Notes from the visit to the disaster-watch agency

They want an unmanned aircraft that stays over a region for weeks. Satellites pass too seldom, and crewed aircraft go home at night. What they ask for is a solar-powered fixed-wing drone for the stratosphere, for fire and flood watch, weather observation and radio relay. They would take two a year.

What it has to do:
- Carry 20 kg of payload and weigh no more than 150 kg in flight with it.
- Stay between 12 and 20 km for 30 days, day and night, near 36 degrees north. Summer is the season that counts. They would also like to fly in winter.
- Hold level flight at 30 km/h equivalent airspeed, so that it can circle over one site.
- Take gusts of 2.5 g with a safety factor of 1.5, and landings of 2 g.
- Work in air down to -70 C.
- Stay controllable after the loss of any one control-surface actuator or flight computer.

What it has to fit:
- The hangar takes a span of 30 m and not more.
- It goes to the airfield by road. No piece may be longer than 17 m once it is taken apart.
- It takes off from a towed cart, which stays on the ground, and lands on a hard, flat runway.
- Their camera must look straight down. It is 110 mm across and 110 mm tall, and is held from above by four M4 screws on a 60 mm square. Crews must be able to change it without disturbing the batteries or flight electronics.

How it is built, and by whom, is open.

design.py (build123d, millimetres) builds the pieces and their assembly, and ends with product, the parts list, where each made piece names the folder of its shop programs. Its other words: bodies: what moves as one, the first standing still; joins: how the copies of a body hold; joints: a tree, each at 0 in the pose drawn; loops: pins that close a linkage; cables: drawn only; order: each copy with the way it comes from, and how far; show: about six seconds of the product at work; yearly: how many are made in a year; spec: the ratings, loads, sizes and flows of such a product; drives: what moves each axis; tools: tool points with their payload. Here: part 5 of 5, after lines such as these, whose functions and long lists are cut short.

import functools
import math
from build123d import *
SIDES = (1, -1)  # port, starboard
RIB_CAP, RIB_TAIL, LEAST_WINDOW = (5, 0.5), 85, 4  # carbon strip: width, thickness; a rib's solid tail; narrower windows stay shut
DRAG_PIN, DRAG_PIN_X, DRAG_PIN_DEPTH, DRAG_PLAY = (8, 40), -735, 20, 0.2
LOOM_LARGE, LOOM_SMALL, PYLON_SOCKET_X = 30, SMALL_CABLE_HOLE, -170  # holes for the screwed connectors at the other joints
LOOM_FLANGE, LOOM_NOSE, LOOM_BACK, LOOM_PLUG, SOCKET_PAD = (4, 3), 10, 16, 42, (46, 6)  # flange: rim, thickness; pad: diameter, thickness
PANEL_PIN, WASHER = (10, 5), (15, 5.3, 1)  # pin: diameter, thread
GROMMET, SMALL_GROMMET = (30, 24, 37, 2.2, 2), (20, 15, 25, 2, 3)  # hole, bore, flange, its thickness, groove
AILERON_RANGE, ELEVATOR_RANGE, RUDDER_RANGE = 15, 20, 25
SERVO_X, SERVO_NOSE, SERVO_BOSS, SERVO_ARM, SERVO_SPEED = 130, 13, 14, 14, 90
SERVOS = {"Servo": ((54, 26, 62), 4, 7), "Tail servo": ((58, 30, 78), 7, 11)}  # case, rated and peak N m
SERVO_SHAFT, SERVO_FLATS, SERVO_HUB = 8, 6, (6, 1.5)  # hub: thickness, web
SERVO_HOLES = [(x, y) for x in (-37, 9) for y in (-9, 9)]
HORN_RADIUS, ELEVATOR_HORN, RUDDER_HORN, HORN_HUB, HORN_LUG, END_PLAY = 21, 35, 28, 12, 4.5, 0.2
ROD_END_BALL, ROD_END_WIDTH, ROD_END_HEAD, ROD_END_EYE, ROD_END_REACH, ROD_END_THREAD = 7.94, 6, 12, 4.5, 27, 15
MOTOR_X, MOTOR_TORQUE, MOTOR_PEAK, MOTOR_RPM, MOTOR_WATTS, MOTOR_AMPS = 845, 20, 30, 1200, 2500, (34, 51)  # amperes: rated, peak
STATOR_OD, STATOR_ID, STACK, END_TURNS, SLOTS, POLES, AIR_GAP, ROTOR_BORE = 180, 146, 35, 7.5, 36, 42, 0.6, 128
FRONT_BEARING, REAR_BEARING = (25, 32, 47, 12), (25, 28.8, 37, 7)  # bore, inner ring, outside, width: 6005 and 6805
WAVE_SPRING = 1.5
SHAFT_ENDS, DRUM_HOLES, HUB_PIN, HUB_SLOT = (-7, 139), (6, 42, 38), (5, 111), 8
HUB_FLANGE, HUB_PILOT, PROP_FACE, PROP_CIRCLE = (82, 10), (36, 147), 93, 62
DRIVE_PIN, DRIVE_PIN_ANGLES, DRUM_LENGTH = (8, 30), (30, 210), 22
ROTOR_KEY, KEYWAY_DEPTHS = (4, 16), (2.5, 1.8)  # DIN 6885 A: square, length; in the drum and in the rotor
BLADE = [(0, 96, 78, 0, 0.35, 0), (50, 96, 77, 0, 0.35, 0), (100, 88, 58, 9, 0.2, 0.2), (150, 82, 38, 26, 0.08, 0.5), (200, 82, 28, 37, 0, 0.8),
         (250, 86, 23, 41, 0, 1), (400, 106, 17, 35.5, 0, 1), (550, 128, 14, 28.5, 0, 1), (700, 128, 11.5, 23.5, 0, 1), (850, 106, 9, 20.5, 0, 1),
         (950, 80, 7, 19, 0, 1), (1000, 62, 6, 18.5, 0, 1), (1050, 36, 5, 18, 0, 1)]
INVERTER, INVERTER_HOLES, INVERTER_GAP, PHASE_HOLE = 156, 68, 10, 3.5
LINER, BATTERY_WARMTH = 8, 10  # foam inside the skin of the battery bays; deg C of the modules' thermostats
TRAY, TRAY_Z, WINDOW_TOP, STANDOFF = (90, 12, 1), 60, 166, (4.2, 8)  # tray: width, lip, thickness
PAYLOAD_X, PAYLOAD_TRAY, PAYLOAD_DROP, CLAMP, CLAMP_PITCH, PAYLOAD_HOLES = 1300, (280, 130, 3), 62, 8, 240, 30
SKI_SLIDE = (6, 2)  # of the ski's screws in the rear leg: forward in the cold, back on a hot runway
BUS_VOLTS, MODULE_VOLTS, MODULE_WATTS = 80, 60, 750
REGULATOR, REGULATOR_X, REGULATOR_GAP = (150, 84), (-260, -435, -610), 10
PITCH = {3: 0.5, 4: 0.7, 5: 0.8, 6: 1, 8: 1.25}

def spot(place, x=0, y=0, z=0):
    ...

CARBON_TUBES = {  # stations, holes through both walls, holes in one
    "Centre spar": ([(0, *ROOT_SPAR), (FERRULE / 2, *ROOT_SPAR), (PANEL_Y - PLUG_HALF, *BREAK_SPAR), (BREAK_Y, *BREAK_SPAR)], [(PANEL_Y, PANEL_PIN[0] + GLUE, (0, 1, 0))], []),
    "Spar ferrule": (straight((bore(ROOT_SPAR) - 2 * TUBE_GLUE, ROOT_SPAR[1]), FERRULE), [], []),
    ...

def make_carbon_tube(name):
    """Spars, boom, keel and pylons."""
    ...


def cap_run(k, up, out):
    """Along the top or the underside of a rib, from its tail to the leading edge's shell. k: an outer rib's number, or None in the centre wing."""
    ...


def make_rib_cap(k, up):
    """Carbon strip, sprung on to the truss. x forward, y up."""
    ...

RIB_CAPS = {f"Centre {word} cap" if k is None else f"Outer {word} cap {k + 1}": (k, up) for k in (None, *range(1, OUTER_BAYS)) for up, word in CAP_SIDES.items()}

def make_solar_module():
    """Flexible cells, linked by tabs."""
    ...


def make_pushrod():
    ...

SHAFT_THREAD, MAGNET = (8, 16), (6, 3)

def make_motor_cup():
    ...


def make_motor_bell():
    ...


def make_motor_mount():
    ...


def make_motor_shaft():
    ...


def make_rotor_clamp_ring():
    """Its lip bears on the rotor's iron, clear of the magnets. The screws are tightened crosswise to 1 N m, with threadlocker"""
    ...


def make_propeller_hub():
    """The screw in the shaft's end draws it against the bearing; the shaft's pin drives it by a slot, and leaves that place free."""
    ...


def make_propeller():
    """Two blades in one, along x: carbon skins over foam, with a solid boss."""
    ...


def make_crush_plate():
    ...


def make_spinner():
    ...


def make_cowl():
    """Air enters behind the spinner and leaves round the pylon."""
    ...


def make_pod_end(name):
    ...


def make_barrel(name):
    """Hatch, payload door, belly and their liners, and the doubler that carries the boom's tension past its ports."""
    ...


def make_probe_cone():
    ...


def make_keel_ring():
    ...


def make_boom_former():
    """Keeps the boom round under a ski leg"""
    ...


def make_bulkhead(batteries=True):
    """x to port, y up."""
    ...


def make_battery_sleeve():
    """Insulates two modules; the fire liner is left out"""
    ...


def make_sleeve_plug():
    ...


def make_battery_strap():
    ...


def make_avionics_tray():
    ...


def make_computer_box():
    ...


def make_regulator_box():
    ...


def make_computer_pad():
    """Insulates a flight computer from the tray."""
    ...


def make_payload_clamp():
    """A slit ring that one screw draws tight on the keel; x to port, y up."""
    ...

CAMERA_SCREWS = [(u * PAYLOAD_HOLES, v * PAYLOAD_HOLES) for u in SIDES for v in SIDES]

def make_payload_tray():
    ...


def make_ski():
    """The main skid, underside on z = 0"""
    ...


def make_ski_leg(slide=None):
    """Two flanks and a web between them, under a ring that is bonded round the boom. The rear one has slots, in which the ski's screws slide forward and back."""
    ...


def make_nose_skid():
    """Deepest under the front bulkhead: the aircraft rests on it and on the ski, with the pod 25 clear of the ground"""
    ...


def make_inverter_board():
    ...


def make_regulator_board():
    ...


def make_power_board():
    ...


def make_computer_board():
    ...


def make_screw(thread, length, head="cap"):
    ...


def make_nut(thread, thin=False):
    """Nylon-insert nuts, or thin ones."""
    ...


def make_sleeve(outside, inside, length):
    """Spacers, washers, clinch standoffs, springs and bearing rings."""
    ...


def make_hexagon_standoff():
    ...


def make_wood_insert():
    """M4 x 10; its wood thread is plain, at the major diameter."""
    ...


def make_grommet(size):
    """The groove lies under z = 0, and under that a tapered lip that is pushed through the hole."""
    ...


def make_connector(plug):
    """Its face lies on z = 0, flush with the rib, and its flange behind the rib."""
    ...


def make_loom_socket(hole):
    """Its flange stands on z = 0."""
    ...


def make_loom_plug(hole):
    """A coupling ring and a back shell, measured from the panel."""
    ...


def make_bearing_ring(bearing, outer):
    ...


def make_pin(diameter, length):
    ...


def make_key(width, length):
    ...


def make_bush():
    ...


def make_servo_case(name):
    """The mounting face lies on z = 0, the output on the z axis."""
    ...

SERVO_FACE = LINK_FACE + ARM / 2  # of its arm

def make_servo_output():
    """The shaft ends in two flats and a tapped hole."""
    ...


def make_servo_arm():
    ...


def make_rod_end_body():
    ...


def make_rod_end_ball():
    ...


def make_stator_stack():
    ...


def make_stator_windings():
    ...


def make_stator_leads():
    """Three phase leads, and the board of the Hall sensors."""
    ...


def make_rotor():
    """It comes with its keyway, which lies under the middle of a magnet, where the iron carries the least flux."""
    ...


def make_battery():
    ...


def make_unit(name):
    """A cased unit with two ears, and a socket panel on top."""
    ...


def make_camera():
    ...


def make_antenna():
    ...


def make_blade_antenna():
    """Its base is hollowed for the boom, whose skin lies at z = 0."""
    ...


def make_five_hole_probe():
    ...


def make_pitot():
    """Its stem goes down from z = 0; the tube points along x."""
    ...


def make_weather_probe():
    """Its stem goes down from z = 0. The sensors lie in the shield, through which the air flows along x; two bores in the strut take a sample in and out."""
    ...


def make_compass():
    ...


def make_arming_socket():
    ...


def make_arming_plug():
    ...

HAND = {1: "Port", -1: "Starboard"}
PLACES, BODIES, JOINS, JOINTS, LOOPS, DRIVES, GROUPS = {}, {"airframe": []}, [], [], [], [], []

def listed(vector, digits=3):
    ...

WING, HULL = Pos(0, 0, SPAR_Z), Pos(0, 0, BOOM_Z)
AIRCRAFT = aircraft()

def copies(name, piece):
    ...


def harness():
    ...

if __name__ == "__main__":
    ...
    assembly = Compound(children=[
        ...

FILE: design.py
        *copies("Pushrod", make_pushrod()),  # Pushrod
        *copies("Motor cup", make_motor_cup()),  # Motor cup
        *copies("Motor bell", make_motor_bell()),  # Motor bell
        *copies("Motor mount", make_motor_mount()),  # Motor mount
        *copies("Motor shaft", make_motor_shaft()),  # Motor shaft
        *copies("Rotor clamp ring", make_rotor_clamp_ring()),  # Rotor clamp ring
        *copies("Propeller hub", make_propeller_hub()),  # Propeller hub
        *copies("Propeller", make_propeller()),  # Propeller
        *copies("Crush plate", make_crush_plate()),  # Crush plate
        *copies("Spinner", make_spinner()),  # Spinner
        *copies("Cowl", make_cowl()),  # Cowl
        *copies("Pod tail half", make_pod_end("tail")),  # Pod tail half
        *copies("Pod nose half", make_pod_end("nose")),  # Pod nose half
        *copies("Hatch", make_barrel("Hatch")),  # Hatch
        *copies("Belly", make_barrel("Belly")),  # Belly
        *copies("Payload door", make_barrel("Payload door")),  # Payload door
        *copies("Hatch liner", make_barrel("Hatch liner")),  # Hatch liner
        *copies("Belly liner", make_barrel("Belly liner")),  # Belly liner
        *copies("Probe cone", make_probe_cone()),  # Probe cone
        *copies("Keel ring", make_keel_ring()),  # Keel ring
        *copies("Boom former", make_boom_former()),  # Boom former
        *copies("Bulkhead", make_bulkhead()),  # Bulkhead
        *copies("Rear bulkhead", make_bulkhead(batteries=False)),  # Rear bulkhead
        *copies("Battery sleeve", make_battery_sleeve()),  # Battery sleeve
        *copies("Sleeve plug", make_sleeve_plug()),  # Sleeve plug
        *copies("Battery strap", make_battery_strap()),  # Battery strap
        *copies("Avionics tray", make_avionics_tray()),  # Avionics tray
        *copies("Computer box", make_computer_box()),  # Computer box
        *copies("Computer pad", make_computer_pad()),  # Computer pad
        *copies("Regulator box", make_regulator_box()),  # Regulator box
        *copies("Payload clamp", make_payload_clamp()),  # Payload clamp
        *copies("Payload tray", make_payload_tray()),  # Payload tray
        *copies("Ski", make_ski()),  # Ski
        *copies("Ski leg", make_ski_leg()),  # Ski leg
        *copies("Rear ski leg", make_ski_leg(SKI_SLIDE)),  # Rear ski leg
        *copies("Nose skid", make_nose_skid()),  # Nose skid
        *copies("Inverter board", make_inverter_board()),  # Inverter board
        *copies("Regulator board", make_regulator_board()),  # Regulator board
        *copies("Power board", make_power_board()),  # Power board
        *copies("Computer board", make_computer_board()),  # Computer board
        *copies("Centre spar", make_carbon_tube("Centre spar")),  # Centre spar
        *copies("Spar ferrule", make_carbon_tube("Spar ferrule")),  # Spar ferrule
        *copies("Outer spar", make_carbon_tube("Outer spar")),  # Outer spar
        *copies("Centre rear spar", make_carbon_tube("Centre rear spar")),  # Centre rear spar
        *copies("Rear ferrule", make_carbon_tube("Rear ferrule")),  # Rear ferrule
        *copies("Aileron spar", make_carbon_tube("Aileron spar")),  # Aileron spar
        *copies("Front tip spar", make_carbon_tube("Front tip spar")),  # Front tip spar
        *copies("Rear tip spar", make_carbon_tube("Rear tip spar")),  # Rear tip spar
        *copies("Tail boom", make_carbon_tube("Tail boom")),  # Tail boom
        *copies("Keel", make_carbon_tube("Keel")),  # Keel
        *copies("Pylon", make_carbon_tube("Pylon")),  # Pylon
        *copies("Stabiliser spar", make_carbon_tube("Stabiliser spar")),  # Stabiliser spar
        *copies("Fin spar", make_carbon_tube("Fin spar")),  # Fin spar
        *copies("Centre top cap", make_rib_cap(None, 1)),  # Centre top cap
        *copies("Centre bottom cap", make_rib_cap(None, -1)),  # Centre bottom cap
        *copies("Outer top cap 2", make_rib_cap(1, 1)),  # Outer top cap 2
        *copies("Outer top cap 3", make_rib_cap(2, 1)),  # Outer top cap 3
        *copies("Outer top cap 4", make_rib_cap(3, 1)),  # Outer top cap 4
        *copies("Outer top cap 5", make_rib_cap(4, 1)),  # Outer top cap 5
        *copies("Outer top cap 6", make_rib_cap(5, 1)),  # Outer top cap 6
        *copies("Outer top cap 7", make_rib_cap(6, 1)),  # Outer top cap 7
        *copies("Outer top cap 8", make_rib_cap(7, 1)),  # Outer top cap 8
        *copies("Outer top cap 9", make_rib_cap(8, 1)),  # Outer top cap 9
        *copies("Outer top cap 10", make_rib_cap(9, 1)),  # Outer top cap 10
        *copies("Outer top cap 11", make_rib_cap(10, 1)),  # Outer top cap 11
        *copies("Outer top cap 12", make_rib_cap(11, 1)),  # Outer top cap 12
        *copies("Outer bottom cap 2", make_rib_cap(1, -1)),  # Outer bottom cap 2
        *copies("Outer bottom cap 3", make_rib_cap(2, -1)),  # Outer bottom cap 3
        *copies("Outer bottom cap 4", make_rib_cap(3, -1)),  # Outer bottom cap 4
        *copies("Outer bottom cap 5", make_rib_cap(4, -1)),  # Outer bottom cap 5
        *copies("Outer bottom cap 6", make_rib_cap(5, -1)),  # Outer bottom cap 6
        *copies("Outer bottom cap 7", make_rib_cap(6, -1)),  # Outer bottom cap 7
        *copies("Outer bottom cap 8", make_rib_cap(7, -1)),  # Outer bottom cap 8
        *copies("Outer bottom cap 9", make_rib_cap(8, -1)),  # Outer bottom cap 9
        *copies("Outer bottom cap 10", make_rib_cap(9, -1)),  # Outer bottom cap 10
        *copies("Outer bottom cap 11", make_rib_cap(10, -1)),  # Outer bottom cap 11
        *copies("Outer bottom cap 12", make_rib_cap(11, -1)),  # Outer bottom cap 12
        *copies("Solar module", make_solar_module()),  # Solar module
        *copies("Antenna", make_antenna()),  # Antenna
        *copies("Blade antenna", make_blade_antenna()),  # Blade antenna
        *copies("Servo", make_servo_case("Servo")),  # Servo
        *copies("Servo shaft", make_servo_output()),  # Servo shaft
        *copies("Tail servo", make_servo_case("Tail servo")),  # Tail servo
        *copies("Tail servo shaft", make_servo_output()),  # Tail servo shaft
        *copies("Servo arm", make_servo_arm()),  # Servo arm
        *copies("Rod end", make_rod_end_body()),  # Rod end
        *copies("Rod end ball", make_rod_end_ball()),  # Rod end ball
        *copies("Hinge bush", make_bush()),  # Hinge bush
        *copies("Stator", make_stator_stack()),  # Stator
        *copies("Stator windings", make_stator_windings()),  # Stator windings
        *copies("Stator leads", make_stator_leads()),  # Stator leads
        *copies("Rotor", make_rotor()),  # Rotor
        *copies("Front bearing inner ring", make_bearing_ring(FRONT_BEARING, 0)),  # Front bearing inner ring
        *copies("Front bearing outer ring", make_bearing_ring(FRONT_BEARING, 1)),  # Front bearing outer ring
        *copies("Rear bearing inner ring", make_bearing_ring(REAR_BEARING, 0)),  # Rear bearing inner ring
        *copies("Rear bearing outer ring", make_bearing_ring(REAR_BEARING, 1)),  # Rear bearing outer ring
        *copies("Wave spring", make_sleeve(36.5, 30.5, WAVE_SPRING)),  # Wave spring
        *copies("Parking magnet", make_pin(*MAGNET)),  # Parking magnet
        *copies("Battery module", make_battery()),  # Battery module
        *copies("Contactor", make_unit("Contactor")),  # Contactor
        *copies("Converter", make_unit("Converter")),  # Converter
        *copies("Radio", make_unit("Radio")),  # Radio
        *copies("Transponder", make_unit("Transponder")),  # Transponder
        *copies("Air data unit", make_unit("Air data unit")),  # Air data unit
        *copies("Weather unit", make_unit("Weather unit")),  # Weather unit
        *copies("Camera", make_camera()),  # Camera
        *copies("Five-hole probe", make_five_hole_probe()),  # Five-hole probe
        *copies("Pitot tube", make_pitot()),  # Pitot tube
        *copies("Weather probe", make_weather_probe()),  # Weather probe
        *copies("Compass", make_compass()),  # Compass
        *copies("Arming socket", make_arming_socket()),  # Arming socket
        *copies("Arming plug", make_arming_plug()),  # Arming plug
        *copies("Drag pin", make_pin(*DRAG_PIN)),  # Drag pin
        *copies("Horn pin", make_pin(3, 2 * HORN_HUB)),  # Horn pin
        *copies("Hub pin", make_pin(HUB_PIN[0], HUB_PILOT[0] - 1)),  # Hub pin
        *copies("Drive pin", make_pin(*DRIVE_PIN)),  # Drive pin
        *copies("Rotor key", make_key(*ROTOR_KEY)),  # Rotor key
        *copies("Large washer", make_sleeve(*WASHER)),  # Large washer
        *copies("Panel socket", make_connector(plug=False)),  # Panel socket
        *copies("Panel plug", make_connector(plug=True)),  # Panel plug
        *copies("Power socket", make_loom_socket(LOOM_LARGE)),  # Power socket
        *copies("Power plug", make_loom_plug(LOOM_LARGE)),  # Power plug
        *copies("Signal socket", make_loom_socket(LOOM_LARGE)),  # Signal socket
        *copies("Signal plug", make_loom_plug(LOOM_LARGE)),  # Signal plug
        *copies("Elevator socket", make_loom_socket(LOOM_SMALL)),  # Elevator socket
        *copies("Elevator plug", make_loom_plug(LOOM_SMALL)),  # Elevator plug
        *copies("Grommet", make_grommet(GROMMET)),  # Grommet
        *copies("Small grommet", make_grommet(SMALL_GROMMET)),  # Small grommet
        *copies("Wood insert", make_wood_insert()),  # Wood insert
        *copies("Hexagon standoff", make_hexagon_standoff()),  # Hexagon standoff
        *copies("Spacer 10", make_sleeve(6, 3.2, INVERTER_GAP)),  # Spacer 10
        *copies("Standoff", make_sleeve(STANDOFF[0], 3, STANDOFF[1])),  # Standoff
        *copies("Screw M3x10", make_screw(3, 10)),  # Screw M3x10
        *copies("Screw M3x12", make_screw(3, 12)),  # Screw M3x12
        *copies("Screw M3x16", make_screw(3, 16)),  # Screw M3x16
        *copies("Screw M3x20", make_screw(3, 20)),  # Screw M3x20
        *copies("Screw M3x25", make_screw(3, 25)),  # Screw M3x25
        *copies("Screw M4x10", make_screw(4, 10)),  # Screw M4x10
        *copies("Screw M4x12", make_screw(4, 12)),  # Screw M4x12
        *copies("Screw M4x25", make_screw(4, 25)),  # Screw M4x25
        *copies("Screw M4x30", make_screw(4, 30)),  # Screw M4x30
        *copies("Screw M4x80", make_screw(4, 80)),  # Screw M4x80
        *copies("Screw M5x12", make_screw(5, 12)),  # Screw M5x12
        *copies("Screw M5x16", make_screw(5, 16)),  # Screw M5x16
        *copies("Screw M6x16", make_screw(6, 16)),  # Screw M6x16
        *copies("Screw M6x90", make_screw(6, 90)),  # Screw M6x90
        *copies("Screw M8x20", make_screw(8, 20)),  # Screw M8x20
        *copies("Screw M8x25", make_screw(8, 25)),  # Screw M8x25
        *copies("Button screw M3x8", make_screw(3, 8, "button")),  # Button screw M3x8
        *copies("Button screw M3x14", make_screw(3, 14, "button")),  # Button screw M3x14
        *copies("Sunk screw M5x20", make_screw(5, 20, "sunk")),  # Sunk screw M5x20
        *copies("Wood screw 3x30", make_screw(3, 30, "sunk")),  # Wood screw 3x30
        *copies("Button screw M4x10", make_screw(4, 10, "button")),  # Button screw M4x10
        *copies("Lock nut M3", make_nut(3)),  # Lock nut M3
        *copies("Lock nut M5", make_nut(5)),  # Lock nut M5
        *copies("Lock nut M6", make_nut(6)),  # Lock nut M6
        *copies("Thin nut M3", make_nut(3, thin=True)),  # Thin nut M3
        *copies("Thin nut M12", make_nut(12, thin=True)),  # Thin nut M12
    ])


def made(material, finish, *names, **more):
    return {name: {"folder": name.lower().replace(" ", "_"), "material": material, "finish": finish, **more} for name in names}


def bought(name, material, finish, grams, **more):
    return {"bought": name, "material": material, "finish": finish, "grams": grams, **more}


def carbon_tube(stations):
    sizes = dict.fromkeys(f"{diameter:g} x {wall:g}" for _, diameter, wall in sorted(stations, key=lambda station: station[1:], reverse=True))
    volume = sum(math.pi * (z1 - z0) * (2 * (d0 - w0) * w0 + (d0 - w0) * w1 + (d1 - w1) * w0 + 2 * (d1 - w1) * w1) / 6 for (z0, d0, w0), (z1, d1, w1) in zip(stations, stations[1:]))
    return bought(f"carbon fibre tube {' tapering to '.join(sizes)}, {stations[-1][0] - stations[0][0]:.0f} long", LAMINATE, BARE_CARBON, round(volume * LAMINATE_DENSITY))


def carbon_strip(run):
    length = sum((b - a).length for a, b in zip(run, run[1:]))
    return bought(f"pultruded carbon fibre strip {RIB_CAP[0]} x {RIB_CAP[1]}, {length:.0f} long", LAMINATE, BARE_CARBON, round(length * math.prod(RIB_CAP) * LAMINATE_DENSITY, 1), flexible=True)


def servo(name, watts, grams):
    """Case and output."""
    _, rated, peak = SERVOS[name]
    unit, end = f"brushless servo actuator 28 V {watts} W, {rated} N m, {peak} N m peak, {SERVO_SPEED} deg/s, metal gears, absolute sensor, heater", SERVO_FACE - SERVO_HUB[1]
    return {name: bought(unit, ALLOY, "black paint", grams, threads=[thread(3, (x, y, 0), (x, y, -8)) for x, y in SERVO_HOLES]),
            f"{name} shaft": bought(unit, "stainless steel 304", "stainless steel 304", 9, threads=[thread(3, (0, 0, end), (0, 0, end - 8))])}


def thread(diameter, start, end, male=False):
    return {"male": male, "d": diameter, "pitch": PITCH.get(diameter, 1.75), "from": list(start), "to": list(end)}


def ending(*words):
    return [name for name in PLACES if name.endswith(words)]


ALLOY, CARBON, RED, WHITE = "aluminium 7075-T6", "black paint", "#d81e26 paint", "white plastic"
LAMINATE, BARE_CARBON, LAMINATE_DENSITY = "carbon fibre", "black plastic", 0.00155  # intermediate-modulus fibre in epoxy; grams a cubic millimetre
STANDARDS = {"Screw": "ISO4762", "Button screw": "ISO7380", "Sunk screw": "ISO10642", "Wood screw": "WOOD", "Lock nut": "ISO10511", "Thin nut": "ISO4035"}
ROD_END = "rod end M3, male, right-hand, bore 3, 1.7 kN"
MOTOR_KIT = f"frameless brushless motor {STATOR_OD} x {STACK}, {BUS_VOLTS} V {MOTOR_WATTS} W, {MOTOR_TORQUE} N m, {MOTOR_PEAK} N m peak, {POLES} poles, Hall sensors, bore with keyway"
BATTERY_UNIT = ("lithium-ion battery module 22S 80 V 3.6 kWh 40 A, of silicon-anode cells, with protection board, thermistor, heater and thermostat, "
                "DC fuse, soft-start isolating switch on a wake line, and isolated CAN monitor")
LOOMS = {"Power": (LOOM_LARGE, "2 poles 60 A and 6 poles 23 A", 60), "Signal": (LOOM_LARGE, "30 poles 5 A and one coaxial", 45), "Elevator": (LOOM_SMALL, "4 poles 5 A", 14)}  # hole, contacts, grams
ARMING_UNIT = "arming socket with its latching plug of two bridges, 4 poles 125 V 5 A, for a hole of 16"
FOAM_RIBS = ("Stabiliser rib", "Stabiliser tip rib", "Fin rib", "Fin tip rib")
WING_RIBS = [name for name in PLACES if name.startswith(("Root rib", "Centre rib", "Load rib", "Joint rib", "Outer rib", "Tip rib"))]
SHOW_ROLL = {f"{HAND[side].lower()} {name} aileron": side * AILERON_RANGE for side in SIDES for name in ("inner", "outer")}
SHOW_PITCH = {f"{hand.lower()} elevator": ELEVATOR_RANGE for hand in HAND.values()}
SHOW_YAW = {f"{name} rudder": RUDDER_RANGE for name in ("lower", "upper")}

product = {
    "name": "Stratospheric solar drone",
    "yearly": 2,
    "pieces": {
        **made(ALLOY, ALLOY, *ending("torque tube", "hinge arm", "servo bracket", " horn"), "Boom pin", "Pylon pin", "Saddle pin", "Panel pin", "Horn", "Rib hub",
               "Tube collar", "Pushrod", "Payload clamp", "Fin liner", "Motor cup", "Motor bell", "Motor mount", "Motor shaft", "Rotor clamp ring", "Propeller hub", "Crush plate"),
        **made(ALLOY, CARBON, *ending(" hanger", " doubler"), "Pylon web", "Saddle", "Tail sleeve", "Fin socket"),
        **made("aluminium 6061-T6", "aluminium 6061-T6", "Spar socket", "Drag boss", "Drag bush"),
        **made("stainless steel 304", "stainless steel 304", *ending(" stud")),
        **made("aluminium 5052-H32", "aluminium 5052-H32", "Avionics tray", "Payload tray", "Battery strap"),
        **made("PET", WHITE, *ending(" film", " patch"), flexible=True),
        **made("foam", WHITE, *FOAM_RIBS, "Aileron nose", "Elevator nose", "Rudder nose", *ending("trailing edge", "cove web"), "Break wedge", "Battery sleeve", "Sleeve plug", "Tail spar plug", "Pylon plug", "Hatch liner", "Belly liner",
               "Computer pad"),
        **made("foam", "#d5d9de plastic", *ending("leading edge", "tip bow")),
        **made("foam", "#e6dcc3 plastic", "Solar backing"),
        **made("plywood", CARBON, *WING_RIBS),
        **made("plywood", "plywood", *[name for name in PLACES if " rib" in name and name not in (*FOAM_RIBS, *WING_RIBS)], "Spar ring", "Keel ring", "Boom former", "Antenna shelf", "Bulkhead",
               "Rear bulkhead"),
        **made("plywood", "white paint", *ending("cove cap")),
        **made("plywood", RED, "Hatch", "Belly", "Payload door"),
        **made("ash", "ash", "Nose skid"),
        **made("spruce", "spruce", *ending(" rail")),
        **made("PA12", WHITE, "Computer box", "Regulator box", "Spar nose"),
        **made("PA12", "black plastic", "Tail cap", "Tail skid", "Wing skid", "Ski leg", "Rear ski leg", "Socket pad", "Compass seat"),
        **made("PA12", RED, "Spinner", "Cowl", "Probe cone"),
        **made("PC", RED, "Pod tail half", "Pod nose half"),
        **made("acetal (POM)", "black plastic", "Ski"),
        **made("FR4", "green plastic", *ending(" board")),
        **{name: carbon_tube(stations) for name, (stations, _, _) in CARBON_TUBES.items()},
        **{name: carbon_strip(cap_run(k, up, 0)) for name, (k, up) in RIB_CAPS.items()},
        "Propeller": bought(f"two-blade fixed-pitch carbon fibre propeller {2 * BLADE[-1][0]} mm, foam core, balanced, six bolts on a circle of {PROP_CIRCLE}", LAMINATE, "white paint", 950),
        "Solar module": bought(f"flexible gallium arsenide solar module {MODULE_WATTS} W {MODULE_VOLTS} V, with bypass diodes", "PET", "#1c1a26 plastic", 620, flexible=True),
        "Antenna": bought("satellite and data link antenna, M12 stud", "PC", "dark grey plastic", 180, threads=[thread(12, (0, 0, 0), (0, 0, -16), True)]),
        "Blade antenna": bought("transponder blade antenna 1030 to 1090 MHz, with a base for a tube of 200", "PC", "black plastic", 45),
        **servo("Servo", 40, 225),
        **servo("Tail servo", 60, 370),
        "Servo arm": bought("servo arm 14 mm, for a shaft of 8 with flats of 6", ALLOY, ALLOY, 3, threads=[thread(3, (SERVO_ARM, 0, SERVO_FACE), (SERVO_ARM, 0, SERVO_FACE - SERVO_HUB[0]))]),
        "Rod end": bought(ROD_END, "zinc steel", "zinc steel", 3, threads=[thread(3, (0, 0, ROD_END_THREAD - ROD_END_REACH), (0, 0, -ROD_END_REACH), True)]),
        "Rod end ball": bought(ROD_END, "bearing steel", "chrome", 1.5),
        "Hinge bush": bought("flanged plain bush 16 x 18 x 12, flange 24, plastic", "PA6", "dark grey plastic", 1.22),
        "Stator": bought(MOTOR_KIT, "electrical steel M270-35A", "blackened steel", 2000),
        "Stator windings": bought(MOTOR_KIT, "copper", "copper", 620),
        "Stator leads": bought(MOTOR_KIT, "copper", "green plastic", 20),
        "Rotor": bought(MOTOR_KIT, "mild steel S235", "chrome", 1040),
        **{f"{end} bearing {name} ring": {"bought": f"BEARING {number}"} for end, number in (("Front", 6005), ("Rear", 6805)) for name in ("inner", "outer")},
        "Wave spring": bought("bearing preload wave spring for a bore of 37, free height 3, 90 N", "spring steel", "blackened steel", 1.5),
        "Parking magnet": bought(f"neodymium encoder magnet {MAGNET[0]} x {MAGNET[1]}, magnetised across its diameter", "sintered steel", "chrome", 0.64),
        "Battery module": bought(BATTERY_UNIT, "PC", "dark blue plastic", 10000),
        "Contactor": bought("sealed contactor 150 A 900 V, coil 80 V 2 W", "PA6-GF30", "black plastic", 190),
        "Converter": bought("isolated DC/DC converter 60 to 110 V in, 28 V 300 W out", ALLOY, ALLOY, 160),
        "Radio": bought("satellite modem and line-of-sight radio of 10 Mbit/s, 28 V 20 W, with CAN and Ethernet ports", ALLOY, "dark grey paint", 220),
        "Transponder": bought("Mode S transponder 28 V 4 W", ALLOY, "dark grey paint", 80),
        "Air data unit": bought("dual air data unit 28 V 3 W, 8 pressure ports", ALLOY, ALLOY, 130),
        "Weather unit": bought("weather instrument package 28 V 25 W, with sample pump and outside probe input", ALLOY, "light grey paint", 2000),
        "Weather probe": bought("outside air probe on a strut: shielded temperature and humidity sensors, sample inlet and outlet", ALLOY, RED, 70),
        "Compass": bought("potted three-axis compass with tilt compensation, 28 V 0.5 W, -70 C, CAN and supply looped through", "PA6", "black plastic", 16),
        "Camera": bought("stabilised visible and infrared camera 28 V 30 W, with video encoder, recorder and Ethernet port", ALLOY, "dark grey paint", 2200,
                         threads=[thread(4, (x, y, 0), (x, y, -10)) for x, y in CAMERA_SCREWS]),
        "Five-hole probe": bought("five-hole air data probe 12 x 120", "stainless steel 304", RED, 45),
        "Pitot tube": bought("pitot-static tube 10 x 150 on a strut", ALLOY, RED, 35),
        "Arming socket": bought(ARMING_UNIT, "PA6", "black plastic", 9),
        "Arming plug": bought(ARMING_UNIT, "PA6", "red plastic", 4),
        "Panel socket": bought("floating blind-mate socket, 8 poles 5 A, for a hole of 16", "PA6", "black plastic", 8),
        "Panel plug": bought("floating blind-mate plug, 8 poles 5 A, for a hole of 16", "PA6", "black plastic", 9),
        **{f"{kind} {half}": bought(f"sealed circular {name}, {contacts}, for a hole of {hole}", ALLOY, "black paint", grams,
                                    threads=[thread(hole - 2, (0, 0, LOOM_FLANGE[1] + back), (0, 0, LOOM_FLANGE[1] + LOOM_NOSE), half == "socket") | {"pitch": 1.5}])
           for kind, (hole, contacts, grams) in LOOMS.items() for half, name, back in (("socket", "panel socket", 0), ("plug", "cable plug with coupling ring", 2))},
        "Grommet": bought("low-temperature silicone push-in grommet for a 30 mm hole, 30 x 24, 2 mm panel", "silicone", "black rubber", 4, flexible=True),
        "Small grommet": bought("low-temperature silicone push-in grommet for a 20 mm hole, 20 x 15, 3 mm panel", "silicone", "black rubber", 1.7, flexible=True),
        "Wood insert": bought("self-cutting screw-in nut for wood, M4 inside, 8 outside, 10 long, flush", "zinc alloy", "zinc", 1.5,
                              threads=[thread(4, (0, 0, -10), (0, 0, -3)), thread(8, (0, 0, 0), (0, 0, -10), True) | {"pitch": -2.5}]),
        "Drag pin": {"bought": "ISO2338 8x40"},
        "Horn pin": {"bought": "ISO2338 3x24"},
        "Hub pin": {"bought": "ISO2338 5x35"},
        "Drive pin": {"bought": "ISO2338 8x30"},
        "Rotor key": bought("parallel key DIN6885 A 4 x 4 x 16, steel C45", "steel C45", "bright steel", 1.9),
        "Large washer": bought("large or penny washer ISO7093 M5, 15 x 1, zinc steel", "mild steel S235", "zinc steel", 1.21),

        "Hexagon standoff": bought("hexagon standoff M3 x 10, female-female, 5.5 across flats, brass", "brass", "brass", 1.76,
                                   threads=[thread(3, (0, 0, z), (0, 0, REGULATOR_GAP / 2)) for z in (0, REGULATOR_GAP)]),
        "Spacer 10": bought("aluminium round spacer M3 x 10, plain, outside 6", "aluminium 6061-T6", "aluminium 6061-T6", 0.6),
        "Standoff": {"bought": "STANDOFF M3x8"},
        **{name: {"bought": f"{STANDARDS[kind]} {size}"} for name in PLACES for kind, _, size in [name.rpartition(" ")] if kind in STANDARDS},
    },
    "bodies": BODIES,
    # Patches lie on peelable tape, solar modules on transfer tape, films on heat-set glue and bearing rings in retaining compound: all are "glue"
    # Hinge arms are bonded to the spars: servos, pushrods and patches can be changed, a whole segment only by cutting its arms off.
    # Screws that have no lock nut, and the pins of horns and hubs, are set with threadlocker
    "joins": JOINS,
    "joints": JOINTS,
    "loops": LOOPS,
    "drives": DRIVES,
    # Camera and weather unit weigh 4.2 kg of the rated 20; the rest would hang on the same tray.
    "tools": [{"on": "Payload tray-1", "at": listed(spot(HULL, PAYLOAD_X, 0, -PAYLOAD_DROP)), "payload_kg": 20}],
    # Array, 60 V, 12.5 A a module: six modules, each on a cable of 4 to its own step-up regulator board on a root rib.
    # Main bus, 80 V: four battery modules (cables of 7, 40 A each) and six regulators (cables of 5) meet on the power board, each behind a DC fuse.
    #   The master plug (3) has two bridges: one closes the batteries' wake line, the other the array line, which runs beside the regulators' data bus.
    #   Without it the batteries' own switches and the isolator at each regulator's input are open, and the bus is dead in sunlight too.
    #   With its full payload the aircraft draws 1.9 kW at 18 km and 1.3 kW at 12 km. In summer the array gives 35 kWh a day: it climbs to 18 km and charges,
    #   glides down for 2.4 hours after sunset, and holds 12 km until sunrise on 12 of its 14.4 kWh. The modules hold 360 Wh/kg.
    # Drive bus, 80 V, 2 x 34 A rated and 2 x 51 A peak: by bolted terminals and two cables of 8 (16 mm2) through the contactor,
    #   then through a fuse of 63 A and a cable of 9 (2 x 6 mm2) to each inverter board.
    #   Each inverter feeds its motor by three leads of 4.5 (6 mm2), reads its Hall sensors by a cable of 2, and the parking magnet by a chip of its own.
    #   The arming plug (3) charges the inverters through a resistor, and a second later closes the contactor (3): pulling it cuts both off and stops the propellers.
    # Avionics rails A and B, 28 V, 10 A each: main bus, fuse, converter, computer board (cables of 4).
    #   Each computer feeds and commands four servos with their sensors and heaters (3.5) and commands one inverter (3), whose CAN port is isolated.
    #   The cable to its elevator is looped through its compass (3.5), which gives the heading.
    #   Both reach the radio and the air data unit (3); A feeds and commands the camera (4), B the weather unit (3), which reads its outside probe (3).
    #   The camera's video goes straight to the radio, by Ethernet (4).
    #   Their data bus (3) meets on the power board, where the four battery monitors (3) and the six regulators (2.5, then 3) join it.
    #   Its ground meets the main bus's minus only through fusible resistors of 100 ohms.
    #   The radio passes supply and data on to the transponder (3); each has a coaxial cable (4) to its own antenna.
    # Regulator, inverter and computer boards are coated, and each has a heater that holds it above -25 C; the regulators' run from the main bus.
    # Wing, pylons, outer panels, stabiliser and fin each part at their own connectors.
    # A clear hose with a bore for each port leads to each probe.
    # The looms are laced, and tied to ribs and tray and beside each grommet; ties and board plugs aren't drawn
    "cables": harness(),
    "order": GROUPS + AIRCRAFT.steps,
    "show": [{"move": {"port propeller": 720 * (k + 1), "starboard propeller": 720 * (k + 1),
                       **{name: share * angle for moves, share in zip((SHOW_ROLL, SHOW_PITCH, SHOW_YAW), shares) for name, angle in moves.items()}}, "seconds": 1.2, "steady": True}
             for k, shares in enumerate(((0, -1, 0), (1, 0, 1), (0, 1, 0), (-1, 0, -1), (0, 0, 0)))],
    "spec": {"grams": 150000, "volts": BUS_VOLTS, "size": [None, 30000, None],
             "hot": {f"Battery module-{k + 1}": BATTERY_WARMTH for k in range(len(PLACES["Battery module"]))}},  # their film heaters are held there by thermostat
}
